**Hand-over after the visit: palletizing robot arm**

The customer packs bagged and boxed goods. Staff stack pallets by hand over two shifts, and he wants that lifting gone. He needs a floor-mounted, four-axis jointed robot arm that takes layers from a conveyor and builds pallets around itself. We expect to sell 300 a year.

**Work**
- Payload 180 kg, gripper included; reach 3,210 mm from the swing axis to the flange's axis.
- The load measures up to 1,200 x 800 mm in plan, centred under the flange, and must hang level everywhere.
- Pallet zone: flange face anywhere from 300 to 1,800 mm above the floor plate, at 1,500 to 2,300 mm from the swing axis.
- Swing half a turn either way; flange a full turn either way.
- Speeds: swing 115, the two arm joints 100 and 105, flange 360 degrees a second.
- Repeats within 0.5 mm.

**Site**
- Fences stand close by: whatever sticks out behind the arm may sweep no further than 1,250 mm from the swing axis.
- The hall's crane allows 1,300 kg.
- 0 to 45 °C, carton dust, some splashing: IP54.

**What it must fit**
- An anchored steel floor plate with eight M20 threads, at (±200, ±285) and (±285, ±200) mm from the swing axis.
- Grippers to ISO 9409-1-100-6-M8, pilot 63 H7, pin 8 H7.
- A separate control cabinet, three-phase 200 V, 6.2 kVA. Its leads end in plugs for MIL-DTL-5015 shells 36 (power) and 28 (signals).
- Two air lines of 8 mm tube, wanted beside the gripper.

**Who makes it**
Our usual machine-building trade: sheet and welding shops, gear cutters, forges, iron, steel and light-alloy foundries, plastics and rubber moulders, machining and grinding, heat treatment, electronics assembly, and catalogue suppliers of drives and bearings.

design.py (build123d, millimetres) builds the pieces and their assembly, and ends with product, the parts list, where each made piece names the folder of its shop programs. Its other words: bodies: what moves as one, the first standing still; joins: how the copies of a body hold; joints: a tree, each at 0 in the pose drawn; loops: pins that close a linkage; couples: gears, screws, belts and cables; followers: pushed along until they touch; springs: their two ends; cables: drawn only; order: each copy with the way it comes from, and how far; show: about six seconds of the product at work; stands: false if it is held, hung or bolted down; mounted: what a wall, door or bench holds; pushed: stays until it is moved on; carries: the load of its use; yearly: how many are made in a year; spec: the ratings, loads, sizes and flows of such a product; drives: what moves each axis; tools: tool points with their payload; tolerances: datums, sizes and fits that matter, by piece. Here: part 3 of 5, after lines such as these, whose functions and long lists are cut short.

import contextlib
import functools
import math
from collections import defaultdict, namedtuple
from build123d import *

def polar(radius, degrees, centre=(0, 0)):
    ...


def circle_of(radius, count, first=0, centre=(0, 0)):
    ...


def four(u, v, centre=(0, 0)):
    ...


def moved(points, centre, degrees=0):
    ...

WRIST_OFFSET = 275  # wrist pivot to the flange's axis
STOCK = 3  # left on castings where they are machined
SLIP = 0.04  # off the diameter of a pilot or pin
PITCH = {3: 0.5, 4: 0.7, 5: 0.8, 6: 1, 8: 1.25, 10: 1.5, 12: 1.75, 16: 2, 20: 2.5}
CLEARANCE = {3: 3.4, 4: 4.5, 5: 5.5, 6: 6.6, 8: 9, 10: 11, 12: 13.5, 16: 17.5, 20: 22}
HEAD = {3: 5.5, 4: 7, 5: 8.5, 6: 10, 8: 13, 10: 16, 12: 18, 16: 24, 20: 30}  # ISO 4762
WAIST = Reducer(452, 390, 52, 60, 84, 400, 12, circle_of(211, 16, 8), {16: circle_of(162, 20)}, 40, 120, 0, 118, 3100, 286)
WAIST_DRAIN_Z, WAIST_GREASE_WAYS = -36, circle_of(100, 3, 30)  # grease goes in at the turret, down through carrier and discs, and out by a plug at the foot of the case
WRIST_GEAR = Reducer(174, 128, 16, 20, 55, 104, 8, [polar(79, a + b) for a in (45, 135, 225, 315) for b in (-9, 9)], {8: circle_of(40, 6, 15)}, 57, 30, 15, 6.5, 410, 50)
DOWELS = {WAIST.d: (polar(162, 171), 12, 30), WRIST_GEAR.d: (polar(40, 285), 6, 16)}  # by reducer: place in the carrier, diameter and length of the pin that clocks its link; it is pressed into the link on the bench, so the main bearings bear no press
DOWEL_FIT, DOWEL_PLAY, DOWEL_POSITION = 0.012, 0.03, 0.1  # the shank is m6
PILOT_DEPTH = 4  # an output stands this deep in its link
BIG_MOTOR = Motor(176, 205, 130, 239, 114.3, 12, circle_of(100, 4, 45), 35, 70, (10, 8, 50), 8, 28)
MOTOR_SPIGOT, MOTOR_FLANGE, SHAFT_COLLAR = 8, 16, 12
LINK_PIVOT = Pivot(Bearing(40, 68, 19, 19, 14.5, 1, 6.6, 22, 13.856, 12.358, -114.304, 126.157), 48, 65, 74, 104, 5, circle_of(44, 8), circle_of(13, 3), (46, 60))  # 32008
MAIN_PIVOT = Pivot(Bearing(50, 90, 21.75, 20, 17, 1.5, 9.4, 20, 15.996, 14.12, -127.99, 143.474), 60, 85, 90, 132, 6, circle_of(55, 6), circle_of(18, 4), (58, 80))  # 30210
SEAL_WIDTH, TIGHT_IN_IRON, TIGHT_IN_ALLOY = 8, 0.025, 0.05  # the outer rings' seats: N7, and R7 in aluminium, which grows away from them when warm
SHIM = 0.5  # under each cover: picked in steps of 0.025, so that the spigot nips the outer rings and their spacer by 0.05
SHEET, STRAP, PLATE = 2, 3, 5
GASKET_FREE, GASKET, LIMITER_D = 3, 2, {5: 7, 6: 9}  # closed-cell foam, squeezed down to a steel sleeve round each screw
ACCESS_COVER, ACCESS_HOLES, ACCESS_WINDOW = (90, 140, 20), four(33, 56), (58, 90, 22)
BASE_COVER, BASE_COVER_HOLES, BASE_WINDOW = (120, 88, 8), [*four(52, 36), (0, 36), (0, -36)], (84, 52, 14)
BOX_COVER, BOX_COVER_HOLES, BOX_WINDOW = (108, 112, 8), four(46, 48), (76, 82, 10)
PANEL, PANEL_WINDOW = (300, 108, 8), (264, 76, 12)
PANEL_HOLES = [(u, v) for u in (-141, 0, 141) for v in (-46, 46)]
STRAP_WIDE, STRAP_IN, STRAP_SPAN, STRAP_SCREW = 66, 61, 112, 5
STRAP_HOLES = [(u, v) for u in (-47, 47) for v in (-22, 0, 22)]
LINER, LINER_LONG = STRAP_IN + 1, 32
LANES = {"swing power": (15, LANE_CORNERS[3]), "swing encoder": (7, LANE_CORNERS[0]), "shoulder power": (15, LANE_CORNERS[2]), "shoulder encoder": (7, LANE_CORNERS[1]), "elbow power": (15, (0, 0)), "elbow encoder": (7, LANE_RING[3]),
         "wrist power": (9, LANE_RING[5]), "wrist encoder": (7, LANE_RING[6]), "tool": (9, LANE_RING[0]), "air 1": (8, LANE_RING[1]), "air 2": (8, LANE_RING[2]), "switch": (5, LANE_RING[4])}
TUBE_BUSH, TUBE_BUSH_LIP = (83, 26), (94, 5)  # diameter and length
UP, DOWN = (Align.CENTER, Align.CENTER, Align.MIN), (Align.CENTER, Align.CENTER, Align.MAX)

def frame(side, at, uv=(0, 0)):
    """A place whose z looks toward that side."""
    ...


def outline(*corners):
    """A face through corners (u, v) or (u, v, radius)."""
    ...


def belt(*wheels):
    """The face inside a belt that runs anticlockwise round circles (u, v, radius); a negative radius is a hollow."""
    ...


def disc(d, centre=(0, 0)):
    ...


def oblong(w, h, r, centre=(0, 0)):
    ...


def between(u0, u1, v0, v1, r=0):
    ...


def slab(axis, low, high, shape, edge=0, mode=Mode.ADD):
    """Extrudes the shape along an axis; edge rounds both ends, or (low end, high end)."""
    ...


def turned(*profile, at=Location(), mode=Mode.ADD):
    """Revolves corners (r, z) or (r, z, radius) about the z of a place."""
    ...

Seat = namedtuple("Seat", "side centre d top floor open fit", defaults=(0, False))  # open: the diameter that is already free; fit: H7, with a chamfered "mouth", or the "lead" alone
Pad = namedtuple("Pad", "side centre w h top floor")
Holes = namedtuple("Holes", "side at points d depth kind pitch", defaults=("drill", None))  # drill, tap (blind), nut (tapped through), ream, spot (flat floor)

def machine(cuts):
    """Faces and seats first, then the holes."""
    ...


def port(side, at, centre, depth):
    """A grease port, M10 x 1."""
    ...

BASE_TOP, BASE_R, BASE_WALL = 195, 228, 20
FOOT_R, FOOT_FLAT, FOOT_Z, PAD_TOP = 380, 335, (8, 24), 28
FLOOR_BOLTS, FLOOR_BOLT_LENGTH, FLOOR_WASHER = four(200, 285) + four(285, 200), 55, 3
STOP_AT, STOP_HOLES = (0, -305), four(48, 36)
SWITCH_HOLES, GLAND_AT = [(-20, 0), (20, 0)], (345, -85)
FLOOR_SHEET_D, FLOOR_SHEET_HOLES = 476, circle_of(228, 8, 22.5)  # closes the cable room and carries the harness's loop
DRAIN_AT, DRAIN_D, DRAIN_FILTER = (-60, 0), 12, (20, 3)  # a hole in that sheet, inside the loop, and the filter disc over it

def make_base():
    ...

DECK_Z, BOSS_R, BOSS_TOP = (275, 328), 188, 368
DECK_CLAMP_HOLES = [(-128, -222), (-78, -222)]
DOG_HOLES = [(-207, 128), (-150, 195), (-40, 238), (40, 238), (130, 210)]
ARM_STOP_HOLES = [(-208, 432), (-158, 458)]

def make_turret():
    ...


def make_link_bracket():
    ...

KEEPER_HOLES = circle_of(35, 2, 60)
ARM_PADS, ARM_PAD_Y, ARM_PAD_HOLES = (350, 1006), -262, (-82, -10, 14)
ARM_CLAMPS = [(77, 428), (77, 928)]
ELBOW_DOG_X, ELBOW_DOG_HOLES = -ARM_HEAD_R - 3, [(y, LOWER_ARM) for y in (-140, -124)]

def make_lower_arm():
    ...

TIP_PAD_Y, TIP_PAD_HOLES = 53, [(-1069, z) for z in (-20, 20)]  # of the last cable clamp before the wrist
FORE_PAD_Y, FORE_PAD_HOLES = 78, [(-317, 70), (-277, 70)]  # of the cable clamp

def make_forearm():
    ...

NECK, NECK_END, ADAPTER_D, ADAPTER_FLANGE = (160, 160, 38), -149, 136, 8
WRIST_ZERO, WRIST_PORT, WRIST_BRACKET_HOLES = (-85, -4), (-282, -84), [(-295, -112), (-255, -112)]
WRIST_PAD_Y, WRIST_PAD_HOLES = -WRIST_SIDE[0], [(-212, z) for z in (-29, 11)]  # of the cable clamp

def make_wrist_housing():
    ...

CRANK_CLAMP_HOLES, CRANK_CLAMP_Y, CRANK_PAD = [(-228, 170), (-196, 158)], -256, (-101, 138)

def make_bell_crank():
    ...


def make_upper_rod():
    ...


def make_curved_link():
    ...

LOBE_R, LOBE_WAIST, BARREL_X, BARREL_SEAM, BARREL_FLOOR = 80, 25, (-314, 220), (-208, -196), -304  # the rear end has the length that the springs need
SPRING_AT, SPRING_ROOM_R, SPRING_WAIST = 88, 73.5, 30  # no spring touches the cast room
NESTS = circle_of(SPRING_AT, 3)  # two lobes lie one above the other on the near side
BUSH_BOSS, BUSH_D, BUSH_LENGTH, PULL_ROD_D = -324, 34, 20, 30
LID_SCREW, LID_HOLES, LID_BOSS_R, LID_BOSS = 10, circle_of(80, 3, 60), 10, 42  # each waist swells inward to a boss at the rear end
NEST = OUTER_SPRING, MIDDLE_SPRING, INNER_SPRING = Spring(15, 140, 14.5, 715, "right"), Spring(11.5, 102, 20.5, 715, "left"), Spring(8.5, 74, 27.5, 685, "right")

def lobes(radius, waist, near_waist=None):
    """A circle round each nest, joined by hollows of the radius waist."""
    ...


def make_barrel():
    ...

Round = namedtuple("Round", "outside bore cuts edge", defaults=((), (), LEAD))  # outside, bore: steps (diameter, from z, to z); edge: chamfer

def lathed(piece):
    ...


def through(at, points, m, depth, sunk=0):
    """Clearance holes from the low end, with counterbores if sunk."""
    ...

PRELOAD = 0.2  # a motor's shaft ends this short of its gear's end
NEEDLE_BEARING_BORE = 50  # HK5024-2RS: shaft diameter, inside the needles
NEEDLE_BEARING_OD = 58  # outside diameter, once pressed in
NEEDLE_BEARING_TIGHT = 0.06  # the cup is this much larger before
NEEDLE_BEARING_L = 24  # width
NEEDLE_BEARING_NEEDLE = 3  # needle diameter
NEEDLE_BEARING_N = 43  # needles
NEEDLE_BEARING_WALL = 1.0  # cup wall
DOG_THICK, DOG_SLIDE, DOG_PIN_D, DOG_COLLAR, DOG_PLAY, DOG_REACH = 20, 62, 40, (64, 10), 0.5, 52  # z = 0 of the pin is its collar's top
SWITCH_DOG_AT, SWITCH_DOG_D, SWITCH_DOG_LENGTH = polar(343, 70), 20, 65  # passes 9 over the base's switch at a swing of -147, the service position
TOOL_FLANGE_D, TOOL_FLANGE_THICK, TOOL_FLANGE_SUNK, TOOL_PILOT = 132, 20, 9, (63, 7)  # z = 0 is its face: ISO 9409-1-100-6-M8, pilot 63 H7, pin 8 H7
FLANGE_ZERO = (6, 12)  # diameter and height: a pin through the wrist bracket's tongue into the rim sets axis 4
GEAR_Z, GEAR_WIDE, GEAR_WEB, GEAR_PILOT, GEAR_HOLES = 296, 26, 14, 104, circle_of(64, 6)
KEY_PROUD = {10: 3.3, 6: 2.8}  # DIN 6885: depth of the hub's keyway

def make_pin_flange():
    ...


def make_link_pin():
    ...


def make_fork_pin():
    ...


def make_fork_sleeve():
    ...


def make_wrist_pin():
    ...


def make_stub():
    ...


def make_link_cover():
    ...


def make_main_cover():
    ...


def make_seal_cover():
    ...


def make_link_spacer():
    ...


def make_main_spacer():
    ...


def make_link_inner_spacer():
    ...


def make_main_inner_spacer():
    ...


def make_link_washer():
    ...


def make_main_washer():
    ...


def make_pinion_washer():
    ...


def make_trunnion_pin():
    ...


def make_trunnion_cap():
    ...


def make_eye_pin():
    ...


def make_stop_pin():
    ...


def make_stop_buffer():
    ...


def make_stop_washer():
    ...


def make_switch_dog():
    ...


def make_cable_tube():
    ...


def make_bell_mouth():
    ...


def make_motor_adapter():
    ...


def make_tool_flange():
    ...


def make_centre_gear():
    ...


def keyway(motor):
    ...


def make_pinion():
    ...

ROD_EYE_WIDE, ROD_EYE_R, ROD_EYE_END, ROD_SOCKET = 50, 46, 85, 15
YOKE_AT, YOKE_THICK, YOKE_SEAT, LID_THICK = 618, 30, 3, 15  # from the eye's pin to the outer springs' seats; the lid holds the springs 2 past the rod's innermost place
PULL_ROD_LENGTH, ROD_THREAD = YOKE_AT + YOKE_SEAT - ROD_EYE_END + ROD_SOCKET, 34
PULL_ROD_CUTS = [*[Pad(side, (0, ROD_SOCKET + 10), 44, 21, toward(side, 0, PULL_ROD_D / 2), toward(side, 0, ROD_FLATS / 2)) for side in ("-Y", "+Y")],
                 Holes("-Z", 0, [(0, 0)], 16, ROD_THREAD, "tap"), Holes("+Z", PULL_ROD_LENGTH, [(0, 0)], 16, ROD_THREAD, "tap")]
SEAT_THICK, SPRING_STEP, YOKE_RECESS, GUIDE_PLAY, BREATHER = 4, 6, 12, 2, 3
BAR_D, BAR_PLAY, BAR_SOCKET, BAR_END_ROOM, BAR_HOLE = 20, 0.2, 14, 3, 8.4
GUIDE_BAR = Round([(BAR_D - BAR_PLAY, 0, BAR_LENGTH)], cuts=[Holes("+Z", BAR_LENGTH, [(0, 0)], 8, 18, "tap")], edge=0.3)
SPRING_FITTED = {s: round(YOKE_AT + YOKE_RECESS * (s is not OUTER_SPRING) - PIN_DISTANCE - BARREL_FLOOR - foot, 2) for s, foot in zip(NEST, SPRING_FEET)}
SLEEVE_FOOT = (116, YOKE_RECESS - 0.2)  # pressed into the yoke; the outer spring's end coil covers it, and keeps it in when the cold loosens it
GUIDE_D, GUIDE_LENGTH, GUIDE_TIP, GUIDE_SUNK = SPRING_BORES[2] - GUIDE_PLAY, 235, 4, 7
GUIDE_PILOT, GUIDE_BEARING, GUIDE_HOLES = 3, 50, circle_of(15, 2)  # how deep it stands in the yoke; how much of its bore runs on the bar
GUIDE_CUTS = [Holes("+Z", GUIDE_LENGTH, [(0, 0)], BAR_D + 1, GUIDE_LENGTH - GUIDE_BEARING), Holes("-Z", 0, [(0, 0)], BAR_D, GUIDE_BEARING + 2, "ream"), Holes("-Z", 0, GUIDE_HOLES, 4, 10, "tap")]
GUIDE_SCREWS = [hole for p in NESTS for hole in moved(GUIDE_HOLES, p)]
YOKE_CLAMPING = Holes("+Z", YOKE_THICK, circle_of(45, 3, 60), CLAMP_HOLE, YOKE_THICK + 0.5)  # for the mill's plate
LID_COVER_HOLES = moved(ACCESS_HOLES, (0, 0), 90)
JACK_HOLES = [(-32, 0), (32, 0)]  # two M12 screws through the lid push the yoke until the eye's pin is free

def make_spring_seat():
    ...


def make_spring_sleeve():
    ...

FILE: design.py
def make_spring_guide():
    with BuildPart() as guide:
        Cylinder(GUIDE_D / 2, GUIDE_LENGTH, align=UP)
        chamfer(guide.edges().sort_by(Axis.Z)[-1], GUIDE_TIP)
        machine(GUIDE_CUTS)
    return guide.part


def make_guide_bar():
    return lathed(GUIDE_BAR)


def make_pull_rod():
    with BuildPart() as rod:
        Cylinder((PULL_ROD_D - SLIP) / 2, PULL_ROD_LENGTH, align=UP)
        machine(PULL_ROD_CUTS)
    return rod.part


def coil(spring):
    with BuildPart() as tube:
        Cylinder(spring.outer / 2, SPRING_FITTED[spring], align=UP)
        Cylinder(spring.outer / 2 - spring.wire, SPRING_FITTED[spring], align=UP, mode=Mode.SUBTRACT)
    return tube.part


def make_outer_spring():
    return coil(OUTER_SPRING)


def make_middle_spring():
    return coil(MIDDLE_SPRING)


def make_inner_spring():
    return coil(INNER_SPRING)


# ================================================================ pieces cut from sheet and plate
Sheet = namedtuple("Sheet", "thick shape holes cuts bends", defaults=((), (), ()))  # the flat; bends: (x where it begins, degrees), inside radius = thickness
K_FACTOR = 0.38


def allowance(thick, degrees=90):
    return math.radians(abs(degrees)) * thick * (1 + K_FACTOR)

def discs(d, points):
    return [disc(d, p) for p in points]


def flat_pattern(sheet):
    return sheet.shape.cut(*sheet.holes).face() if sheet.holes else sheet.shape


def folds(sheet):
    """The place of each flat stretch, with its ends in the pattern."""
    place, start, t = Location(), -1000, sheet.thick
    for x, degrees in sheet.bends:
        yield place, start, x
        centre, start = Pos(x, 0, 2 * t if degrees > 0 else -t), x + allowance(t, degrees)
        place = place * centre * Rot(0, -degrees, 0) * centre.inverse() * Pos(x - start, 0, 0)
    yield place, start, 1000


def folded(sheet):
    with BuildPart(mode=Mode.PRIVATE) as flat:
        slab("Z", 0, sheet.thick, flat_pattern(sheet))
        machine(sheet.cuts)
    with BuildPart() as part:
        for k, (place, start, end) in enumerate(folds(sheet)):
            stretch = (flat.part & Solid.make_box(end - start, 2000, 200, Plane((start, -1000, -100)))).solid()
            add(stretch.moved(place))
            if k < len(sheet.bends):
                degrees = sheet.bends[k][1]
                axis = Axis((end, 0, 2 * sheet.thick if degrees > 0 else -sheet.thick), (0, -degrees, 0))
                add(Solid.revolve(stretch.faces().filter_by(Axis.X).sort_by(Axis.X)[-1], abs(degrees), axis).moved(place))
    return part.part


def tapped(points, m=STRAP_SCREW, thick=PLATE):
    return Holes("+Z", thick, points, m, thick + 0.5, "nut")


def cover_and_gasket(size, holes, m, window, thick=SHEET, more=(), cuts=()):
    return Sheet(thick, oblong(*size), [*discs(CLEARANCE[m], holes), *more], cuts), Sheet(GASKET_FREE, oblong(*size), [*discs(LIMITER_D[m], holes), oblong(*window)])


BOARD_SIZE, BOARD_THICK, BOARD_HOLES, BOARD_PLUG, STANDOFF = (68, 74), 1.6, four(30, 33), (0, -24), (4.2, 8)
CELL_AT, HOLDER_PEGS = (0, 16), [(-23.25, 6), (23.25, -6)]  # holder of an AA cell
Socket = namedtuple("Socket", "shell boss flange pitch screw front rear")  # shell: the coupling thread; boss: what passes the panel
POWER_SOCKET, SIGNAL_SOCKET, TOOL_SOCKET = Socket(57.2, 52.4, 63.5, 49.2, 4, 22, 20), Socket(44.5, 41.3, 50.8, 39.7, 3, 20, 20), Socket(28.6, 25.4, 34.9, 27, 3, 16, 36)  # MIL-DTL-5015, shells 36, 28 and 18
PANEL_SOCKETS = {POWER_SOCKET: (-85, 0), SIGNAL_SOCKET: (0, 0)}
PANEL_AIR, PANEL_THICK, UNION_D = [(70, 0), (105, 0)], 4, 16
EARTH_STUD, PANEL_BRACKET_HOLES = (-39, 22), [(42, 16), (42, -8)]


def socket_holes(socket, at=(0, 0)):
    return four(socket.pitch / 2, socket.pitch / 2, at)


ACCESS_PLATE, ACCESS_GASKET = cover_and_gasket(ACCESS_COVER, ACCESS_HOLES, 6, ACCESS_WINDOW)
SIDE_COVER, SIDE_GASKET = cover_and_gasket(BASE_COVER, BASE_COVER_HOLES, 5, BASE_WINDOW)
BOX_PLATE, BOX_GASKET = cover_and_gasket(BOX_COVER, BOX_COVER_HOLES, 5, BOX_WINDOW)
BATTERY_COVER = BOX_PLATE._replace(cuts=[Holes("+Z", SHEET, BOARD_HOLES, STANDOFF[0], SHEET + 0.5)])
CONNECTOR_PANEL, PANEL_GASKET = cover_and_gasket(PANEL, PANEL_HOLES, 5, PANEL_WINDOW, PANEL_THICK, [*[disc(s.boss + 1, p) for s, p in PANEL_SOCKETS.items()], *discs(UNION_D + 0.5, PANEL_AIR), *discs(CLEARANCE[5], [EARTH_STUD, *PANEL_BRACKET_HOLES])],
                                                 [tapped(socket_holes(s, p), s.screw, PANEL_THICK) for s, p in PANEL_SOCKETS.items()])

STRAP_LEGS = [STRAP_SPAN / 2 - STRAP_IN / 2 - 2 * STRAP, STRAP_IN - 3 * STRAP, STRAP_IN - 2 * STRAP]  # foot, wall and crown between the bends
STRAP_BENDS = [sum((STRAP_LEGS + STRAP_LEGS[1::-1])[: k + 1]) + k * allowance(STRAP) for k in range(5)]
STRAP_FLAT_HOLES = [(u + STRAP_SPAN / 2 if u < 0 else STRAP_BENDS[4] - STRAP_SPAN / 2 + u, v) for u, v in STRAP_HOLES]
CABLE_STRAP = Sheet(STRAP, between(0, STRAP_BENDS[4], -STRAP_WIDE / 2, STRAP_WIDE / 2, 4), discs(CLEARANCE[STRAP_SCREW], STRAP_FLAT_HOLES), bends=list(zip(STRAP_BENDS, (90, -90, -90, 90))))

ARM_CLAMP_HOLES = [(x - ARM_CLAMPS[0][0], ARM_PADS[0] - ARM_CLAMPS[0][1]) for x in ARM_PAD_HOLES[1:]]
ARM_CLAMP_PLATE = Sheet(PLATE, outline((-101, -92, 5), (-12, -92, 5), (56, -36, 8), (56, 34, 4), (-56, 34, 4), (-56, -46, 12), (-101, -64, 5)), discs(CLEARANCE[8], ARM_CLAMP_HOLES), [tapped(STRAP_HOLES)])
CRANK_CLAMP, CRANK_CLAMP_TILT = (-255, 236), 68
CRANK_PLATE_HOLES = moved([(u - CRANK_CLAMP[0], v - CRANK_CLAMP[1]) for u, v in CRANK_CLAMP_HOLES], (0, 0), -CRANK_CLAMP_TILT)
CRANK_CLAMP_PLATE = Sheet(PLATE, outline((-66, -98, 5), (-36, -98, 5), (56, -36, 8), (56, 34, 4), (-66, 34, 4)), discs(CLEARANCE[8], CRANK_PLATE_HOLES), [tapped(STRAP_HOLES)])
FORE_CLAMP = (-297, 136)
FORE_PLATE_HOLES = [(u - FORE_CLAMP[0], FORE_CLAMP[1] - v) for u, v in FORE_PAD_HOLES]
TIP_CLAMP, WRIST_CLAMP = [(a[0] + way * FORE_PLATE_HOLES[0][1], (a[1] + b[1]) / 2) for (a, b), way in ((TIP_PAD_HOLES, -1), (WRIST_PAD_HOLES, 1))]  # the same plate on both sides of the wrist's pivot
FORE_CLAMP_PLATE = Sheet(PLATE, outline((-56, -34, 4), (56, -34, 4), (56, 36, 8), (34, 80, 6), (-34, 80, 6), (-56, 36, 8)), discs(CLEARANCE[8], FORE_PLATE_HOLES), [tapped(STRAP_HOLES)])

# The harness's first clamp comes out with the connector panel: the flat's x runs down the leg and then in along the shelf.
PANEL_LEG_TOP, PANEL_LEG, PANEL_CLAMP_IN = 24, 49, 175
PANEL_CLAMP_X = PANEL_LEG + allowance(PLATE) + PANEL_CLAMP_IN - 2 * PLATE
PANEL_BRACKET = Sheet(PLATE, outline((0, -28, 4), (0, -56, 4), (PANEL_CLAMP_X + 34, -56, 4), (PANEL_CLAMP_X + 34, 56, 4), (PANEL_CLAMP_X - 34, 56, 8), (PANEL_CLAMP_X - 100, -28, 30)),
                      (), [tapped([(PANEL_LEG_TOP - v, -u) for u, v in PANEL_BRACKET_HOLES]), tapped(moved(STRAP_HOLES, (PANEL_CLAMP_X, 0), 90))], [(PANEL_LEG, 90)])

# The deck's bracket: the flat's x runs from the foot's toe toward the near side and then up; its y is the robot's x.
DECK_CLAMP, DECK_CLAMP_TILT, DECK_TOE, DECK_FOOT = (-70, 455), 30, -208, 26
DECK_RISE = DECK_FOOT + allowance(PLATE) - DECK_Z[1] - 2 * PLATE  # from a height to the flat's x
DECK_PLATE_Y = DECK_TOE - DECK_FOOT - 2 * PLATE


def on_deck_plate(points):
    return [(z + DECK_RISE, x) for x, z in points]


DECK_BRACKET = Sheet(PLATE, outline((0, -142, 4), (0, -64, 4), *[(*p, r) for p, r in zip(on_deck_plate([(-64, 356), *moved([(57, -36), (57, 34), (-57, 34)], DECK_CLAMP, DECK_CLAMP_TILT), (-142, 356)]), (10, 6, 4, 4, 10))]),
                     (), [Holes("+Z", PLATE, [(DECK_TOE - y, x) for x, y in DECK_CLAMP_HOLES], CLEARANCE[8], PLATE + 0.5), tapped(on_deck_plate(moved(STRAP_HOLES, DECK_CLAMP, DECK_CLAMP_TILT)))], [(DECK_FOOT, 90)])

# The wrist's bracket: the flat's x runs up the leg and then out along the shelf; its y is the housing's x.
SHELF_THICK, SHELF_LEG, SHELF_FOOT_Z = 4, 26, -125
SHELF_Y, SHELF_Z = NECK[1] / 2 + 8, SHELF_FOOT_Z + SHELF_LEG + 2 * SHELF_THICK  # the leg's back, the shelf's top
SHELF_OUT = SHELF_LEG + allowance(SHELF_THICK) - SHELF_Y - 2 * SHELF_THICK  # from y to the flat's x
SHELF_AIR, SHELF_SOCKET = [(-419, 120), (-388, 120)], (-350, 122)


def on_shelf(points):
    return [(y + SHELF_OUT, x) for x, y in points]


SHELF_START = SHELF_LEG + allowance(SHELF_THICK) + 3
TONGUE = (NECK_END - ADAPTER_FLANGE - WRIST_GEAR.high + PILOT_DEPTH - TOOL_FLANGE_THICK + FLANGE_ZERO[1] - SHELF_FOOT_Z, -WRIST_OFFSET)  # the zero pin's hole, in the flat
WRIST_BRACKET = Sheet(SHELF_THICK, outline((0, -240, 4), (0, TONGUE[1] + 16, 6), (TONGUE[0] - 8, TONGUE[1] + 9, 6), (TONGUE[0] - 8, TONGUE[1] - 9, 6), (0, TONGUE[1] - 16, 6), (0, -310, 4),
                                           (SHELF_START, -310), (SHELF_START, -440, 4), (SHELF_START + 46, -440, 4), (SHELF_START + 46, -320, 10), (SHELF_START + 6, -240, 6)),
                      [*discs(CLEARANCE[8], [(z - SHELF_FOOT_Z, x) for x, z in WRIST_BRACKET_HOLES]), *discs(UNION_D + 0.5, on_shelf(SHELF_AIR)), *discs(TOOL_SOCKET.boss + 1, on_shelf([SHELF_SOCKET]))],
                      [tapped(socket_holes(TOOL_SOCKET, on_shelf([SHELF_SOCKET])[0]), TOOL_SOCKET.screw, SHELF_THICK), Holes("+Z", SHELF_THICK, [TONGUE], FLANGE_ZERO[0], SHELF_THICK + 2, "ream")], [(SHELF_LEG, 90)])

STOP_THICK, STOP_POST, POST_BEVEL, BASE_SWITCH_AT = 15, (45, 68), 3, (108, -28)
STOP_PLATE = Sheet(STOP_THICK, outline((-62, -50, 6), (142, -50, 6), (142, 4, 6), (62, 4, 6), (62, 50, 6), (-62, 50, 6)), cuts=[Holes("+Z", STOP_THICK, STOP_HOLES, CLEARANCE[10], STOP_THICK + 0.5), tapped(moved(SWITCH_HOLES, BASE_SWITCH_AT), 5, STOP_THICK)])
ZERO_THICK, KEEPER_THICK, DOG_Y = 5, 5, -STOP_AT[1]
DOG_CLAMPING = (115, 260)  # for the mill's plate
SWING_DOG_SHAPE = outline((-236, 132, 10), (-236, 88, 10), (-200, 70, 6), (-158, 140, 120), (-76, 206, 160), (76, 206, 160), (146, 178, 10), (150, DOG_Y + 50, 30), (-DOG_SLIDE - 34, DOG_Y + 50, 30), (-DOG_SLIDE - 52, 262, 40))
SWING_DOG = Sheet(DOG_THICK, SWING_DOG_SHAPE, [belt(*[(x, DOG_Y, (DOG_PIN_D + DOG_PLAY) / 2) for x in (-DOG_SLIDE, DOG_SLIDE)])],
                  [Holes("+Z", DOG_THICK, DOG_HOLES, CLEARANCE[12], DOG_THICK + 0.5), Holes("+Z", DOG_THICK, [SWITCH_DOG_AT, DOG_CLAMPING], CLEARANCE[8], DOG_THICK + 0.5)])
# The elbow's flag passes 9 in front of the forearm's switch when the arm folds 2 degrees past its range. The flat's x runs along +Y, then outward.
ELBOW_DOG_Y, ELBOW_DOG_FOOT = -148, 54
ELBOW_DOG = Sheet(PLATE, between(0, ELBOW_DOG_FOOT + allowance(PLATE) + 46, -12, 12, 3), discs(CLEARANCE[5], [(y - ELBOW_DOG_Y, 0) for y, _ in ELBOW_DOG_HOLES]), bends=[(ELBOW_DOG_FOOT, 90)])
LINK_SHIM, MAIN_SHIM = [Sheet(SHIM, disc(p.cover_d), [disc(p.bearing.od + 0.5), *discs(CLEARANCE[p.cover_screw], p.cover_holes)]) for p in (LINK_PIVOT, MAIN_PIVOT)]
FLOOR_SHEET = Sheet(SHEET, disc(FLOOR_SHEET_D), [*discs(CLEARANCE[5], FLOOR_SHEET_HOLES), disc(DRAIN_D, DRAIN_AT)])  # bedded in a bead of sealant inside its screws: under a gasket their heads would meet the floor plate
ZERO_PLATE = Sheet(ZERO_THICK, outline((-262, 443, 3), (-212, 408, 6), (-136, 452, 6), (-160, 494, 3), (-208, 460, 200)), discs(CLEARANCE[8], ARM_STOP_HOLES))  # an index for the lower arm's rim
KEEPER = Sheet(KEEPER_THICK, belt(*[(*p, 10) for p in KEEPER_HOLES]), discs(CLEARANCE[6], KEEPER_HOLES))
BARREL_LID = Sheet(LID_THICK, lobes(LOBE_R, LOBE_WAIST), [disc(HEAD[16] + 3)], [Holes("+Z", LID_THICK, LID_HOLES, CLEARANCE[LID_SCREW], LID_THICK + 0.5), Holes("+Z", LID_THICK, NESTS, BAR_HOLE, LID_THICK + 0.5), tapped(JACK_HOLES, 12, LID_THICK), tapped(LID_COVER_HOLES, 6, LID_THICK)])
YOKE = Sheet(YOKE_THICK, lobes(SPRING_ROOM_R - 3, LID_BOSS_R + 3),
             cuts=[YOKE_CLAMPING, *[Seat("+Z", p, SLEEVE_FOOT[0], YOKE_THICK, YOKE_THICK - YOKE_RECESS, 0, True) for p in NESTS],
                   Seat("+Z", (0, 0), PULL_ROD_D, YOKE_THICK, YOKE_THICK - YOKE_SEAT, 0, "mouth"), Holes("+Z", YOKE_THICK - YOKE_SEAT, [(0, 0)], CLEARANCE[16], YOKE_THICK),
                   *[Seat("+Z", p, GUIDE_D + BAR_PLAY, YOKE_THICK - YOKE_RECESS, YOKE_THICK - YOKE_RECESS - GUIDE_PILOT) for p in NESTS], *[Seat("-Z", p, GUIDE_D + 3, 0, GUIDE_SUNK) for p in NESTS],
                   Holes("-Z", GUIDE_SUNK, NESTS, BAR_D + 2, YOKE_RECESS), *through(GUIDE_SUNK, GUIDE_SCREWS, 4, YOKE_RECESS)])
ROD_EYE_SHAPE = belt((0, 0, ROD_EYE_R), (62, -54, -34), (ROD_EYE_END + STOCK - 4, -16, 4), (ROD_EYE_END + STOCK - 4, 16, 4), (62, 54, -34))
ROD_EYE = Sheet(ROD_EYE_WIDE, ROD_EYE_SHAPE, (), [Seat("+Z", (0, 0), NEEDLE_BEARING_OD, ROD_EYE_WIDE, -0.5, 0, "mouth"), Pad("+X", (0, ROD_EYE_WIDE / 2), 70, 84, ROD_EYE_END + STOCK, ROD_EYE_END),
                Seat("+X", (0, ROD_EYE_WIDE / 2), PULL_ROD_D, ROD_EYE_END, ROD_EYE_END - ROD_SOCKET, 0, "mouth"), Holes("+X", ROD_EYE_END - ROD_SOCKET, [(0, ROD_EYE_WIDE / 2)], 16, 26, "tap")])


def make_access_plate():
    return folded(ACCESS_PLATE)


def make_access_gasket():
    return folded(ACCESS_GASKET)


def make_side_cover():
    return folded(SIDE_COVER)


def make_side_gasket():
    return folded(SIDE_GASKET)


def make_box_plate():
    return folded(BOX_PLATE)


def make_box_gasket():
    return folded(BOX_GASKET)


def make_battery_cover():
    return folded(BATTERY_COVER)


def make_connector_panel():
    return folded(CONNECTOR_PANEL)


def make_panel_gasket():
    return folded(PANEL_GASKET)


def make_cable_strap():
    return folded(CABLE_STRAP)


def make_arm_clamp_plate():
    return folded(ARM_CLAMP_PLATE)


def make_crank_clamp_plate():
    return folded(CRANK_CLAMP_PLATE)


def make_fore_clamp_plate():
    return folded(FORE_CLAMP_PLATE)


def make_panel_bracket():
    return folded(PANEL_BRACKET)


def make_deck_bracket():
    return folded(DECK_BRACKET)


def make_wrist_bracket():
    return folded(WRIST_BRACKET)


def make_stop_plate():
    return folded(STOP_PLATE)


def make_swing_dog():
    return folded(SWING_DOG)


def make_elbow_dog():
    return folded(ELBOW_DOG)


def make_link_shim():
    return folded(LINK_SHIM)


def make_main_shim():
    return folded(MAIN_SHIM)


def make_floor_sheet():
    return folded(FLOOR_SHEET)


def make_zero_plate():
    return folded(ZERO_PLATE)


def make_keeper():
    return folded(KEEPER)


def make_barrel_lid():
    return folded(BARREL_LID)


def make_yoke():
    return folded(YOKE)


def make_rod_eye():
    return folded(ROD_EYE)


def make_stop_post():
    with BuildPart() as post:
        slab("Z", 0, STOP_POST[1], oblong(STOP_POST[0], STOP_POST[0], 4))
        chamfer(post.faces().sort_by(Axis.Z)[-1].edges(), POST_BEVEL)
    return post.part


def make_clamp_liner():
    with BuildPart() as liner:
        with BuildSketch():
            RectangleRounded(LINER, LINER, STRAP + 0.5)
            add([disc(*lane) for lane in LANES.values()], mode=Mode.SUBTRACT)
        extrude(amount=LINER_LONG)
    return liner.part


def make_tube_bush():
    """z = 0 lies on the cable tube."""
    (d, length), (lip_d, lip) = TUBE_BUSH, TUBE_BUSH_LIP
    with BuildPart() as bush:
        turned((0, -length), (d / 2 - 2, -length), (d / 2, 4 - length), (d / 2, 0), (lip_d / 2, 0), (lip_d / 2, lip), (0, lip))
        for lane in LANES.values():
            slab("Z", -length, lip, disc(*lane), mode=Mode.SUBTRACT)
    return bush.part


def make_battery_board():
    with BuildPart() as board:
        slab("Z", 0, BOARD_THICK, oblong(*BOARD_SIZE, 3))
        for hole in [*discs(3.2, BOARD_HOLES), *discs(2.4, moved(HOLDER_PEGS, CELL_AT))]:
            slab("Z", 0, BOARD_THICK, hole, mode=Mode.SUBTRACT)
    return board.part


def tube(outer, inner, low, high, at=Location(), mode=Mode.ADD):
    turned((inner / 2, low), (outer / 2, low), (outer / 2, high), (inner / 2, high), at=at, mode=mode)


def hexagon(flats, low, high, mode=Mode.ADD):
    slab("Z", low, high, outline(*circle_of(flats / math.sqrt(3), 6)), mode=mode)


def thread(m, start, end, male=False, pitch=None, at=(0, 0)):
    return {"male": male, "d": m, "pitch": pitch or PITCH[m], "from": [*at, start], "to": [*at, end]}


KEY_SIZE = {3: 2.5, 4: 3, 5: 4, 6: 5, 8: 6, 10: 8, 12: 10, 16: 14, 20: 17}


def make_cap_screw(m, length):
    with BuildPart() as screw:
        turned((0, -length), (m / 2 - 0.5, -length), (m / 2, 0.5 - length), (m / 2, 0), (HEAD[m] / 2, 0), (HEAD[m] / 2, 0.9 * m), (HEAD[m] / 2 - 0.1 * m, m), (0, m))
        hexagon(KEY_SIZE[m], 0.45 * m, m, Mode.SUBTRACT)
    return screw.part


def make_button_screw():
    with BuildPart() as screw:
        turned((0, -20), (3.5, -20), (4, -19.5), (4, 0), (7, 0), (7, 0.7), (5.8, 3.2, 5), (3, 4.4), (0, 4.4))
        hexagon(5, 1.8, 4.4, Mode.SUBTRACT)
    return screw.part


def make_washer():
    with BuildPart() as washer:
        tube(37, 21, 0, 3)
    return washer.part


def make_stud():
    with BuildPart() as stud:
        Cylinder(8, 50, align=DOWN)
    return stud.part


def make_round_pin(d, length):
    return lathed(Round([(d + DOWEL_FIT, 0, length / 2), (d - DOWEL_PLAY, length / 2, length)], edge=0.1 * d))


def make_dowel(d, length):
    """A diamond pin: its head touches on two lands, so it clocks a piece and leaves the centring to the pilot or the round pin. x points away from that."""
    with BuildPart() as pin:
        add(make_round_pin(d, length))
        for way in (-1, 1):
            slab("Z", length / 2, length, outline(*[(way * u * d, v * d) for u, v in ((0.1, 0.5), (0.35, 0), (0.1, -0.5), (0.6, -0.5), (0.6, 0.5))]), mode=Mode.SUBTRACT)
    return pin.part


def make_standoff():
    with BuildPart() as standoff:
        tube(STANDOFF[0], 0, 0, STANDOFF[1])
        tube(3, 0, 2, STANDOFF[1], mode=Mode.SUBTRACT)
    return standoff.part


def make_limiter(m):
    with BuildPart() as sleeve:
        tube(LIMITER_D[m], m + 0.3, 0, GASKET)
    return sleeve.part


def make_nut():
    with BuildPart() as nut:
        hexagon(8, 0, 4.7)
        tube(5, 0, 0, 4.7, mode=Mode.SUBTRACT)
    return nut.part


def make_ring_terminal():
    with BuildPart() as terminal:
        slab("Z", 0, 1, belt((0, 0, 5), (0, -10, 2.5)))
        slab("Y", -17, -9, disc(6, (0, 3.2)))
        tube(5.3, 0, 0, 1, mode=Mode.SUBTRACT)
    return terminal.part


def make_pipe_plug():
    with BuildPart() as plug:
        turned((0, -8), (4.3, -8), (5, -7.3), (5, 0), (0, 0))
        hexagon(5, -4, 0, Mode.SUBTRACT)
    return plug.part


def make_plug():
    with BuildPart() as plug:
        turned((0, -8), (4.3, -8), (5, -7.3), (5, 0), (7, 0), (7, 2.5), (6.5, 3), (0, 3))
        hexagon(5, -2, 3, Mode.SUBTRACT)
    return plug.part


def make_hex_plug():
    with BuildPart() as plug:
        turned((0, -12), (7, -12), (8, -11), (8, 0), (10.5, 0), (10.5, 3), (0, 3))
        hexagon(17, 3, 9)
    return plug.part


CLIP_R, CLIP_SPAN, CLIP_THICK = 4.5, 13, 1


def make_clip():
    """The band's two ends lie on each other under the screw."""
    with BuildPart() as clip:
        slab("X", -6, 6, disc(2 * CLIP_R, (CLIP_SPAN, CLIP_R)))
        slab("Z", 0, 2 * CLIP_THICK, outline((-6, -6, 5), (6, -6, 5), (6, CLIP_SPAN), (-6, CLIP_SPAN)))
        slab("X", -6, 6, disc(2 * (CLIP_R - CLIP_THICK), (CLIP_SPAN, CLIP_R)), mode=Mode.SUBTRACT)
        tube(6.4, 0, 0, 2 * CLIP_THICK, mode=Mode.SUBTRACT)
    return clip.part


def make_gland():
    with BuildPart() as gland:
        turned((0, -8), (6, -8), (6, 5.5), (8.3, 5.5), (8.3, 17), (6, 22), (0, 22))
        hexagon(15, 0, 3.5)
        tube(6.5, 0, -8, 22, mode=Mode.SUBTRACT)
    return gland.part


KEY_TIGHT = 0.03  # the shaft's keyway is P9


def make_key(motor, tight=0):
    width, height, length = motor.key
    with BuildPart() as key:
        with BuildSketch():
            SlotOverall(length, width - tight)
        extrude(amount=height)
        if not tight:
            chamfer(key.edges().filter_by(Axis.Z, reverse=True), 0.5 if width > 8 else 0.3)
    return key.part


def key_place(motor):
    return Pos(motor.shaft / 2 + KEY_PROUD[motor.key[0]] - 0.3 - motor.key[1], 0, motor.key[2] / 2 + 3 - motor.shaft_length) * Rot(0, 90, 0)


def make_seal(d, od, wide=SEAL_WIDTH):
    r, h = d / 2, (od - d) / 2
    case = [(0.93, 0), (1, 0.1), (1, 0.9), (0.93, 1), (0.76, 1), (0.72, 0.95), (0.72, 0.28)]
    lip = [(0.3, 0.28), (0.25, 0.42), (0.36, 0.7), (0.3, 0.95), (0.23, 0.95), (-0.02, 0.72), (0.2, 0.28), (0.22, 0)]
    with BuildPart() as seal:
        turned(*[(r + a * h, b * wide) for a, b in case], *[(r + a * wide, b * wide) for a, b in lip])
    return seal.part


def make_outer_ring(b):
    slope = math.tan(math.radians(b.angle))
    with BuildPart() as outer:
        turned((0.04 - b.apex * slope, 0), (b.od / 2, 0, b.corner), (b.od / 2, b.outer), (0.04 + (b.outer - b.apex) * slope, b.outer))
    return outer.part


def make_inner_ring(b):
    """With its rollers."""
    half, long = math.radians(b.angle - b.lean), 0.64 * b.inner
    slope = math.tan(math.radians(b.lean) - half)
    low, high = b.width - 0.87 * b.inner, b.width - 0.19 * b.inner
    r_low, r_high = [(z - b.apex) * slope + 0.3 for z in (low, high)]
    with BuildPart() as inner:
        turned((b.bore / 2, b.width - b.inner), (r_low + 0.7, b.width - b.inner), (r_low + 0.7, low), (r_low, low), (r_high, high), (r_high + 2, high), (r_high + 2, b.width), (b.bore / 2, b.width, b.corner))
        with Locations(*[Rot(0, 0, 360 * k / b.rollers) * Pos(0, 0, b.apex) * Rot(0, b.lean, 0) * Pos(0, 0, b.middle) for k in range(b.rollers)]):
            Cone((b.middle - long / 2) * math.tan(half), (b.middle + long / 2) * math.tan(half), long)
    return inner.part


def make_needle_bearing_cup():
    with BuildPart() as cup:
        Cylinder((NEEDLE_BEARING_OD + NEEDLE_BEARING_TIGHT) / 2, NEEDLE_BEARING_L)
        fillet(cup.edges().filter_by(GeomType.CIRCLE), 0.8 * NEEDLE_BEARING_WALL)  # drawn and rolled over
        Cylinder(NEEDLE_BEARING_OD / 2 - NEEDLE_BEARING_WALL, NEEDLE_BEARING_L - 2 * NEEDLE_BEARING_WALL, mode=Mode.SUBTRACT)
        Cylinder(NEEDLE_BEARING_BORE / 2 + 0.2 * NEEDLE_BEARING_NEEDLE, NEEDLE_BEARING_L, mode=Mode.SUBTRACT)  # the lips keep the cage in
    return Pos(0, 0, NEEDLE_BEARING_L / 2) * cup.part


def make_needle_bearing_needles():
    middle, room = (NEEDLE_BEARING_BORE + NEEDLE_BEARING_NEEDLE) / 2, NEEDLE_BEARING_L - 2 * NEEDLE_BEARING_WALL
    with BuildPart() as needles:
        Cylinder(middle + 0.25 * NEEDLE_BEARING_NEEDLE, room - 0.2)  # the cage
        Cylinder(middle - 0.2 * NEEDLE_BEARING_NEEDLE, room, mode=Mode.SUBTRACT)
        with PolarLocations(middle, NEEDLE_BEARING_N):
            Cylinder(NEEDLE_BEARING_NEEDLE / 2 - 0.01, room - 0.4 * NEEDLE_BEARING_NEEDLE - 0.6)
    return Pos(0, 0, NEEDLE_BEARING_L / 2) * needles.part


def make_drain_filter():
    with BuildPart() as part:
        Cylinder(DRAIN_FILTER[0] / 2, DRAIN_FILTER[1], align=UP)
    return part.part


def make_bush():
    return lathed(Round([(BUSH_D, 0, BUSH_LENGTH)], [(PULL_ROD_D, 0, BUSH_LENGTH)], edge=0.4))


def make_socket(socket):
    """z = 0 lies on the panel; a key in the shell sets the plug."""
    with BuildPart() as part:
        slab("Z", 0, 3, oblong(socket.flange, socket.flange, 4))
        tube(socket.shell, 0, 0, socket.front)
        tube(socket.boss, 0, -socket.rear, 0)
        tube(socket.shell - 5, 0, 6, socket.front, mode=Mode.SUBTRACT)
        slab("Z", 6, socket.front - 1, oblong(3, 3, 0.5, (0, socket.shell / 2 - 3)))
        machine([Holes("+Z", 3, socket_holes(socket), CLEARANCE[socket.screw], 3, "spot")])
    return part.part


def make_socket_cap():
    with BuildPart() as cap:
        turned((0, 20), (16, 20, 2), (16, 7), (TOOL_SOCKET.shell / 2, 7), (TOOL_SOCKET.shell / 2, TOOL_SOCKET.front), (0, TOOL_SOCKET.front))
    return cap.part


def make_union():
    with BuildPart() as union:
        turned((2.5, 8), (4.1, 8), (4.1, 20), (6, 20), (6, 17), (7.5, 17), (7.5, 0), (UNION_D / 2, 0), (UNION_D / 2, -19), (6, -19), (6, -22), (4.1, -22), (4.1, -10), (2.5, -10))
        hexagon(19, 0, 6)
        tube(5, 0, -1, 7, mode=Mode.SUBTRACT)
    return union.part


def make_union_nut():
    with BuildPart() as nut:
        hexagon(19, 0, 6)
        tube(UNION_D, 0, 0, 6, mode=Mode.SUBTRACT)
    return nut.part


SWITCH_HIGH = 22


def make_switch():
    with BuildPart() as switch:
        slab("Z", 0, SWITCH_HIGH, oblong(58, 30, 3), (0, 2))
        slab("Z", 2, SWITCH_HIGH, between(26, 46, -10, 10, 2))  # it senses through this head's top
        slab("X", -42, -20, disc(12, (0, SWITCH_HIGH / 2)), (2, 0))
        machine([Holes("+Z", SWITCH_HIGH, SWITCH_HOLES, CLEARANCE[5], SWITCH_HIGH, "spot")])
    return switch.part


# ---------------------------------------------------------------- servo motors, insides
CORD, GROOVE = 2.5, (2, 3.4)  # O-rings on the spigots: depth and width of their grooves


def make_o_ring(spigot):
    with BuildPart() as o_ring:
        Torus(spigot / 2 - GROOVE[0] + CORD / 2, CORD / 2)
    return o_ring.part


def make_face_seal(d):
    with BuildPart() as o_ring:
        Torus(d / 2, CORD / 2)
    return o_ring.part


def o_ring_groove(spigot, z):
    tube(spigot + 2, spigot - 2 * GROOVE[0], z - GROOVE[1] / 2, z + GROOVE[1] / 2, mode=Mode.SUBTRACT)


MotorRooms = namedtuple("MotorRooms", "bore gap journal race ball stack wall brake sockets")


def motor_rooms(m):
    """Diameters of stator, air gap, journals and bearings; heights of the stack, the rear wall, the brake and the sockets."""
    journal, race, ball = (40, 80, 18) if m is BIG_MOTOR else (25, 47, 12)  # 6208, 6005
    wall = (m.body - 12 - ball - 22, m.body - 12 - 22)
    return MotorRooms(round(0.86 * m.square), round(0.54 * m.square), journal, race, ball, (MOTOR_FLANGE + 16, wall[0] - 14), wall, (wall[1], m.body - 8), (m.body + m.length) / 2 + (m is BIG_MOTOR))


def motor_socket(m, k):
    """Where the power cable (0) or the encoder's (1) plugs in; z looks out."""
    return Rot(0, 0, 50 * k - 25) * frame("+X", m.rear_d / 2 + 20, (0, motor_rooms(m).sockets))


PLUG_NUT, PLUG_LENGTH = 10, {30: 60, 20: 45}  # a plug's nut runs this far onto its socket; how far the plug stands out, by its thread


def socket_thread(m, k):
    return 30 if m is BIG_MOTOR and k == 0 else 20


def make_motor_plug(d):
    """z = 0 lies on the socket's rim; the keyed insert enters it."""
    r, length = d / 2, PLUG_LENGTH[d]
    with BuildPart() as plug:
        turned((0, -11), (r - 2.6, -11), (r - 2.6, 0), (r, 0), (r, -PLUG_NUT), (r + 2, -PLUG_NUT), (r + 2, 8), (r + 0.5, 8), (r + 0.5, length - 14), (r - 1.5, length - 14), (r - 1.5, length, 2), (0, length))
    return plug.part

def make_motor_case(m):
    rooms = motor_rooms(m)
    with BuildPart() as case:
        slab("Z", 0, m.body, oblong(m.square, m.square, 12), (0, 3))
        for k, p in enumerate(m.holes):
            slab("Z", MOTOR_FLANGE, m.body + 1, belt((*p, HEAD[m.screw] / 2 + 2), (*polar(m.square, 45 + 90 * k), 0.2 * m.square)), mode=Mode.SUBTRACT)
        tube(m.spigot - SLIP, 0, -MOTOR_SPIGOT, 0)
        o_ring_groove(m.spigot, -MOTOR_SPIGOT / 2 - 0.5)
        turned((0, m.body - 1), (m.rear_d / 2, m.body - 1), (m.rear_d / 2, m.length, 6), (0, m.length))
        for k in range(2):
            tube(socket_thread(m, k), 0, -26, 0, motor_socket(m, k))
            tube(socket_thread(m, k) - 5, 0, -12, 0, motor_socket(m, k), Mode.SUBTRACT)
        front, rear, bore = rooms.race / 2, m.rear_d / 2 - 8, rooms.bore / 2
        turned((0, -MOTOR_SPIGOT), (rooms.journal / 2 + 0.5, -MOTOR_SPIGOT), (rooms.journal / 2 + 0.5, MOTOR_FLANGE - rooms.ball), (front, MOTOR_FLANGE - rooms.ball), (front, MOTOR_FLANGE), (bore, MOTOR_FLANGE), (bore, rooms.wall[0]), (front, rooms.wall[0]),
               (front, rooms.wall[1]), (bore, rooms.wall[1]), (bore, m.body - 6), (rear, m.body - 6), (rear, m.length - 4), (0, m.length - 4), mode=Mode.SUBTRACT)
        machine([Holes("+Z", MOTOR_FLANGE, m.holes, CLEARANCE[m.screw], MOTOR_FLANGE, "spot")])
    return case.part


def make_stator(m):
    rooms = motor_rooms(m)
    with BuildPart() as stator:
        tube(rooms.bore, rooms.gap + 1, *rooms.stack)
        turned(*[(*p, 5) for p in four((rooms.bore - rooms.gap) / 4 - 2.5, (rooms.stack[1] - rooms.stack[0]) / 2 + 11, ((rooms.bore + rooms.gap) / 4, sum(rooms.stack) / 2))])
    return stator.part


def make_rotor(m):
    rooms = motor_rooms(m)
    with BuildPart() as rotor:
        turned((0, -m.shaft_length), (m.shaft / 2 - 0.7, -m.shaft_length), (m.shaft / 2 - 0.01, 0.7 - m.shaft_length), (m.shaft / 2 - 0.01, -SHAFT_COLLAR), (rooms.journal / 2 - 0.01, -SHAFT_COLLAR), (rooms.journal / 2 - 0.01, MOTOR_FLANGE),
               (rooms.journal / 2 + 3, MOTOR_FLANGE), (rooms.journal / 2 + 3, rooms.stack[0]), (rooms.gap / 2, rooms.stack[0]), (rooms.gap / 2, rooms.stack[1]), (rooms.journal / 2 + 3, rooms.stack[1]), (rooms.journal / 2 + 3, rooms.wall[0]),
               (rooms.journal / 2 - 0.01, rooms.wall[0]), (rooms.journal / 2 - 0.01, rooms.brake[0] + 4.2), (rooms.gap / 2 + 6, rooms.brake[0] + 4.2), (rooms.gap / 2 + 6, rooms.brake[0] + 8.8), (6, rooms.brake[0] + 8.8), (6, m.length - 20), (0, m.length - 20))
        add(make_key(m, KEY_TIGHT).moved(key_place(m)), mode=Mode.SUBTRACT)
        tube(m.end_screw, 0, -m.shaft_length, 18 - m.shaft_length, mode=Mode.SUBTRACT)
    return rotor.part


def make_motor_bearing(m):
    rooms = motor_rooms(m)
    with BuildPart() as bearing:
        tube(rooms.race, rooms.journal, 0, rooms.ball)
        for z in (0, rooms.ball - 1):
            tube(rooms.race - 8, rooms.journal + 8, z, z + 1, mode=Mode.SUBTRACT)
    return bearing.part


def make_brake(m):
    """Pressure plate, armature and magnet; the rotor's disc runs between the first two."""
    rooms = motor_rooms(m)
    with BuildPart() as brake:
        tube(rooms.bore, rooms.journal + 10, *rooms.brake)
        tube(rooms.gap + 16, 0, rooms.brake[0] + 4, rooms.brake[0] + 9, mode=Mode.SUBTRACT)
    return brake.part


def make_encoder(m):
    with BuildPart() as encoder:
        tube(m.rear_d - 16, 12.2, m.body + 4, m.body + 9)
        turned((6.1, m.body + 8), (24, m.body + 8), (24, m.length - 12, 3), (0, m.length - 12), (0, m.length - 19), (6.1, m.length - 19))
    return encoder.part


# ---------------------------------------------------------------- two-stage cycloidal reducers, insides
ECCENTRIC, SLEEVE_BORE = 1.2, 96
ReducerRooms = namedtuple("ReducerRooms", "bore race nose planets hold discs crank planet journal post")


def reducer_rooms(g):
    """Radii of the case's bore and of the main bearings' seats; heights of nose, planets, hold flange and discs; the cranks and posts."""
    bore, back = round(0.44 * g.spigot), -g.back + (14 if g is WAIST else 0)
    level = [round(back + f * (g.high - back)) for f in (0.02, 0.13, 0.15, 0.34, 0.66)]
    nose = g.flange if g is WAIST else g.high - 12
    return ReducerRooms(bore, round(0.91 * bore), nose, level[:2], level[2:4], level[3:], (bore - 4 + g.input / 2) / 2, (bore - 4 - g.input / 2) / 2 - 0.2, round(0.2 * bore), round(0.3 * bore))


def main_bearing_width(g):
    return reducer_rooms(g).bore - reducer_rooms(g).race


def make_reducer_case(g):
    rooms = reducer_rooms(g)
    with BuildPart() as case:
        tube(g.d, 0, 0, g.flange)
        if g is WRIST_GEAR:
            slab("Z", 0, g.flange, oblong(NECK[0], NECK[1], 1), mode=Mode.INTERSECT)
            machine([Holes("-X", -NECK[0] / 2, [(-22, g.flange / 2)], 5, 6)])
        turned((0, -g.back), (g.spigot / 2 - 1, -g.back), (g.spigot / 2 - SLIP / 2, 1 - g.back), (g.spigot / 2 - SLIP / 2, rooms.nose), (0, rooms.nose))
        o_ring_groove(g.spigot, -8)
        tube(2 * rooms.bore, 0, rooms.planets[0] - 2 - (g is not WAIST) * 9, g.high, mode=Mode.SUBTRACT)
        tube(2 * rooms.bore + 2, 2 * rooms.race + 6, *rooms.discs)  # the ring of pins
        if g is WAIST:
            tube(110, 0, -g.back, 0, mode=Mode.SUBTRACT)
            machine([port("+X", g.spigot / 2, (0, WAIST_DRAIN_Z), g.spigot / 2 - rooms.bore + 1)])
            for p in g.case_holes:
                slab("Z", WAIST_NOTCH, g.flange, belt((*p, 12), (1.1 * p[0], 1.1 * p[1], 22)), mode=Mode.SUBTRACT)
        machine([Holes("+Z", g.flange, g.case_holes, CLEARANCE[g.screw], g.flange, "spot")])
    return case.part


WAIST_NOTCH = 26


def output_depth(m):
    return 1.6 * m + 1.5


def make_carrier(g):
    rooms, wide = reducer_rooms(g), main_bearing_width(g)
    with BuildPart() as carrier:
        rim, race = rooms.bore - 0.3, rooms.race - 0.02
        turned((0, rooms.discs[1]), (race, rooms.discs[1]), (race, rooms.discs[1] + wide), (rim, rooms.discs[1] + wide), (rim, rooms.nose + 1), (g.output / 2 - SLIP / 2, rooms.nose + 1), (g.output / 2 - SLIP / 2, g.high - 1), (g.output / 2 - 1, g.high), (0, g.high))
        turned((0, rooms.hold[0]), (rim, rooms.hold[0]), (rim, rooms.hold[1] - wide), (race, rooms.hold[1] - wide), (race, rooms.hold[1]), (0, rooms.hold[1]))
        for p in circle_of(rooms.crank, 3, g.posts):
            tube(rooms.post, 0, rooms.discs[0] - 1, rooms.discs[1] + 1, Pos(*p))
        for p in circle_of(rooms.crank, 3, g.posts + 60):
            tube(rooms.journal, 0, -g.back, rooms.discs[1] + wide, Pos(*p), Mode.SUBTRACT)
        if g is WAIST:
            tube(g.input + 0.1, 0, -g.back, g.high, mode=Mode.SUBTRACT)
            machine([Holes("+Z", g.high, WAIST_GREASE_WAYS, 12, g.high + g.back)])
        else:  # grease passes round the input gear and leaves through the output's middle
            tube(g.input + 3, 0, -g.back, rooms.discs[1] + 1, mode=Mode.SUBTRACT)
            tube(0.55 * g.input, 0, -g.back, g.high, mode=Mode.SUBTRACT)
        tube(g.face_seal + GROOVE[1], g.face_seal - GROOVE[1], g.high - GROOVE[0], g.high, mode=Mode.SUBTRACT)
        machine([Holes("+Z", g.high, points, m, output_depth(m), "spot") for m, points in g.holes.items()])
        if g.d in DOWELS:
            at, d, length = DOWELS[g.d]
            machine([Holes("+Z", g.high, [at], d, length / 2 + 1, "spot")])
    return carrier.part


def make_main_bearing(g):
    rooms, wide = reducer_rooms(g), main_bearing_width(g)
    with BuildPart() as bearing:
        turned(*[(*p, 0.6) for p in four(wide / 2, wide / 2, (rooms.race + wide / 2, wide / 2))])
    return bearing.part


def make_cycloid_disc(g):
    rooms = reducer_rooms(g)
    with BuildPart() as wheel:
        tube(2 * rooms.race + 5 - 2 * ECCENTRIC, g.input + 6, 0.2, (rooms.discs[1] - rooms.discs[0]) / 2 - 0.2)
        machine([Holes("-Z", 0, circle_of(rooms.crank, 3, g.posts), rooms.post + 2 * ECCENTRIC + 1, 50, "spot"), Holes("-Z", 0, circle_of(rooms.crank, 3, g.posts + 60), rooms.journal + 8, 50, "spot")])
        if g is WAIST:
            machine([Holes("-Z", 0, WAIST_GREASE_WAYS, 12, 50)])
    return wheel.part


def make_crank(g):
    """A planet gear on a shaft with two eccentrics."""
    rooms, middle = reducer_rooms(g), sum(reducer_rooms(g).discs) / 2
    with BuildPart() as crank:
        tube(2 * rooms.planet, 0, *rooms.planets)
        tube(rooms.journal, 0, rooms.planets[0], rooms.discs[1] + main_bearing_width(g))
        tube(rooms.journal + 8, 0, rooms.discs[0] + 0.2, middle - 0.2, Pos(ECCENTRIC, 0))
        tube(rooms.journal + 8, 0, middle + 0.2, rooms.discs[1] - 0.2, Pos(-ECCENTRIC, 0))
    return crank.part


INPUT_END = 6


def make_input_gear(g, m):
    """Drawn on the motor's shaft."""
    with BuildPart() as gear:
        tube(g.input, CLEARANCE[m.end_screw], -m.shaft_length - PRELOAD - INPUT_END, -SHAFT_COLLAR)
        tube(m.shaft, 0, -m.shaft_length - PRELOAD, 0, mode=Mode.SUBTRACT)
        slab("Z", -m.shaft_length - PRELOAD, 0, keyway(m), mode=Mode.SUBTRACT)
    return gear.part


def make_input_sleeve():
    """Of the hollow reducer; the centre gear is screwed to its flange."""
    low, top = reducer_rooms(WAIST).planets[0], GEAR_Z - BASE_TOP
    with BuildPart() as sleeve:
        turned((SLEEVE_BORE / 2, low), (WAIST.input / 2, low), (WAIST.input / 2, WAIST.high + 0.2), (75, WAIST.high + 0.2), (75, top), (GEAR_PILOT / 2 - SLIP / 2, top), (GEAR_PILOT / 2 - SLIP / 2, top + 8), (SLEEVE_BORE / 2, top + 8))
        machine([Holes("+Z", top, GEAR_HOLES, 8, 14, "spot")])
    return sleeve.part


# ================================================================ the pieces, their places and the order of assembly
CREAM, BLACK, DARK = "#e2d3bd paint", "black paint", "blackened steel"
IRON, DUCTILE, ALLOY, MILD = "cast iron", "ductile iron", "aluminium A356", "mild steel S235"
C45, CRMO, CASE_STEEL = "steel C45", "alloy steel 42CrMo4", "case-hardening steel 16MnCr5"
MOUNTING_FACE = Pos(0, 0, FLOOR_BOLT_LENGTH - PAD_TOP - FLOOR_WASHER)  # heights count from the floor plate's face; the bolts' tips lie on z = 0
PIECES, MAKERS, PLACES, BODIES, JOINS, STEPS = {}, {}, defaultdict(list), defaultdict(list, base=[]), [], [[]]


def made(material, finish, *makers):
    for maker in makers:
        folder = maker.__name__[len("make_"):]
        name = folder.replace("_", " ").capitalize()
        PIECES[name], MAKERS[name] = {"folder": folder, "material": material, "finish": finish}, maker


def bought(name, sold_as, maker, *sizes, **facts):
    PIECES[name], MAKERS[name] = {"bought": sold_as, **facts}, functools.partial(maker, *sizes)
    return name


made(IRON, CREAM, make_base)
made(DUCTILE, CREAM, make_turret, make_link_bracket, make_lower_arm, make_bell_crank, make_curved_link, make_barrel)
made(ALLOY, CREAM, make_forearm, make_wrist_housing, make_upper_rod)
made(CRMO, DARK, make_link_pin, make_fork_pin, make_fork_sleeve, make_wrist_pin, make_stop_pin)
made(CRMO, "bright steel", make_pinion, make_centre_gear)
made(CASE_STEEL, DARK, make_trunnion_pin, make_eye_pin)
made(CRMO, CREAM, make_stub)
made(C45, DARK, make_pin_flange, make_link_cover, make_main_cover, make_seal_cover, make_trunnion_cap, make_tool_flange, make_link_spacer, make_main_spacer, make_link_washer, make_main_washer, make_pinion_washer, make_stop_washer, make_switch_dog, make_cable_tube, make_bell_mouth, make_spring_seat)
made("aluminium 6061-T6", CREAM, make_motor_adapter)
made(CRMO, "ground steel", make_link_inner_spacer, make_main_inner_spacer)
made("hardened shaft steel", "ground steel", make_pull_rod, make_guide_bar)
made("spring steel", DARK, make_outer_spring, make_middle_spring, make_inner_spring)
made(MILD, BLACK, make_access_plate, make_side_cover, make_box_plate, make_battery_cover, make_connector_panel, make_cable_strap, make_arm_clamp_plate, make_crank_clamp_plate, make_fore_clamp_plate,
     make_panel_bracket, make_deck_bracket, make_wrist_bracket, make_stop_plate, make_stop_post, make_elbow_dog, make_zero_plate, make_keeper, make_floor_sheet)
made("steel DC01", DARK, make_link_shim, make_main_shim)
made("structural steel S355", CREAM, make_barrel_lid)
made("structural steel S355", DARK, make_yoke, make_rod_eye)
made("structural steel S355", BLACK, make_swing_dog)
made("foam", "black rubber", make_access_gasket, make_side_gasket, make_box_gasket, make_panel_gasket)
made("rubber NBR", "black rubber", make_stop_buffer)
made("rubber EPDM", "black rubber", make_clamp_liner, make_tube_bush)
made("acetal (POM)", "white plastic", make_spring_guide, make_spring_sleeve)
made("FR4", "green", make_battery_board)

bought("Floor washer", "ISO7089 M20", make_washer, finish=DARK)
bought("Pinion screw, thread lock", "ISO7380 M8x20", make_button_screw, finish=DARK)
bought("Floor bolt", f"ISO4762 M20x{FLOOR_BOLT_LENGTH}", make_cap_screw, 20, FLOOR_BOLT_LENGTH, finish=DARK)  # into the steel plate that is anchored in the floor
bought("Rod stud, thread lock", "stud bolt DIN976-B M16x50, class 10.9", make_stud, material=CRMO, finish=DARK, grams=66, threads=[thread(16, 0, -50, True)])
bought("Standoff", "blind self-clinching standoff BSO-M3-8", make_standoff, material=MILD, finish="zinc steel", grams=0.6, threads=[thread(3, STANDOFF[1], 2)])
for m, d in LIMITER_D.items():
    bought(f"Gasket sleeve {m}", f"steel distance sleeve {d} x {m + 0.3} x {GASKET}", make_limiter, m, material=MILD, finish="zinc steel", grams=round(0.00785 * math.pi / 4 * (d**2 - (m + 0.3) ** 2) * GASKET, 2))
bought("Earth nut", "ISO4032 M5", make_nut)
bought("Earth terminal", "serrated ring terminal, 5 hole, 6 mm2", make_ring_terminal, material="copper", finish="tin-plated steel", grams=1.6)
bought("Pipe plug", "taper pipe plug DIN906 M10x1, steel, hexagon socket 5", make_pipe_plug, material=MILD, finish="zinc steel", grams=4, threads=[thread(10, 0, -8, True, 1)])
bought("Cable gland", "GLAND M12", make_gland, finish="black plastic")
bought("Cable clip", "P-clip for a cable of 7, vinyl-coated steel, 12 wide, M6", make_clip, material=MILD, finish="black plastic", grams=4)
bought("Grease plug", "screw plug DIN908 M10x1, steel, hexagon socket 5", make_plug, material=MILD, finish=CREAM, grams=7.3, threads=[thread(10, 0, -8, True, 1)])
bought("Hexagon plug", "screw plug DIN910 M16x1.5, steel, 17 across flats", make_hex_plug, material=MILD, finish=CREAM, grams=38, threads=[thread(16, 0, -12, True, 1.5)])
bought("Drain filter", f"sintered bronze filter disc {DRAIN_FILTER[0]} x {DRAIN_FILTER[1]}, pores of 0.04", make_drain_filter, material="sintered bronze", finish="copper", grams=5)
bought("Rod bush", f"wrapped composite bush {PULL_ROD_D} x {BUSH_D} x {BUSH_LENGTH}", make_bush, material="mild steel strip with sintered bronze and PTFE lining", finish="tin-plated steel", grams=30)
bought("Needle cup", "drawn cup needle bearing HK5024-2RS, sealed and greased, 50 x 58 x 24", make_needle_bearing_cup, material="case-hardened sheet steel", finish="bright steel", grams=49.5)
bought("Needles", PIECES["Needle cup"]["bought"], make_needle_bearing_needles, material="bearing steel 100Cr6", finish="bright steel", grams=40.5)
bought("Power socket", "circular connector MIL-DTL-5015 shell 36, 28 contacts, 500 V 46 A", make_socket, POWER_SOCKET, material="aluminium", finish="dark grey paint", grams=190)
bought("Signal socket", "circular connector MIL-DTL-5015 shell 28, 37 contacts, 200 V 13 A", make_socket, SIGNAL_SOCKET, material="aluminium", finish="dark grey paint", grams=110)
bought("Tool socket", "circular connector MIL-DTL-5015 shell 18, 10 contacts, 24 V, with cap", make_socket, TOOL_SOCKET, material="aluminium", finish=BLACK, grams=55)
bought("Tool socket cap", PIECES["Tool socket"]["bought"], make_socket_cap, material="PVC", finish="#8e1c1c plastic", grams=8)
bought("Air union", "push-in bulkhead union, 8 mm tube, 10 bar", make_union, material="brass", finish="nickel", grams=38, threads=[thread(UNION_D, 0, -19, True, 1)])
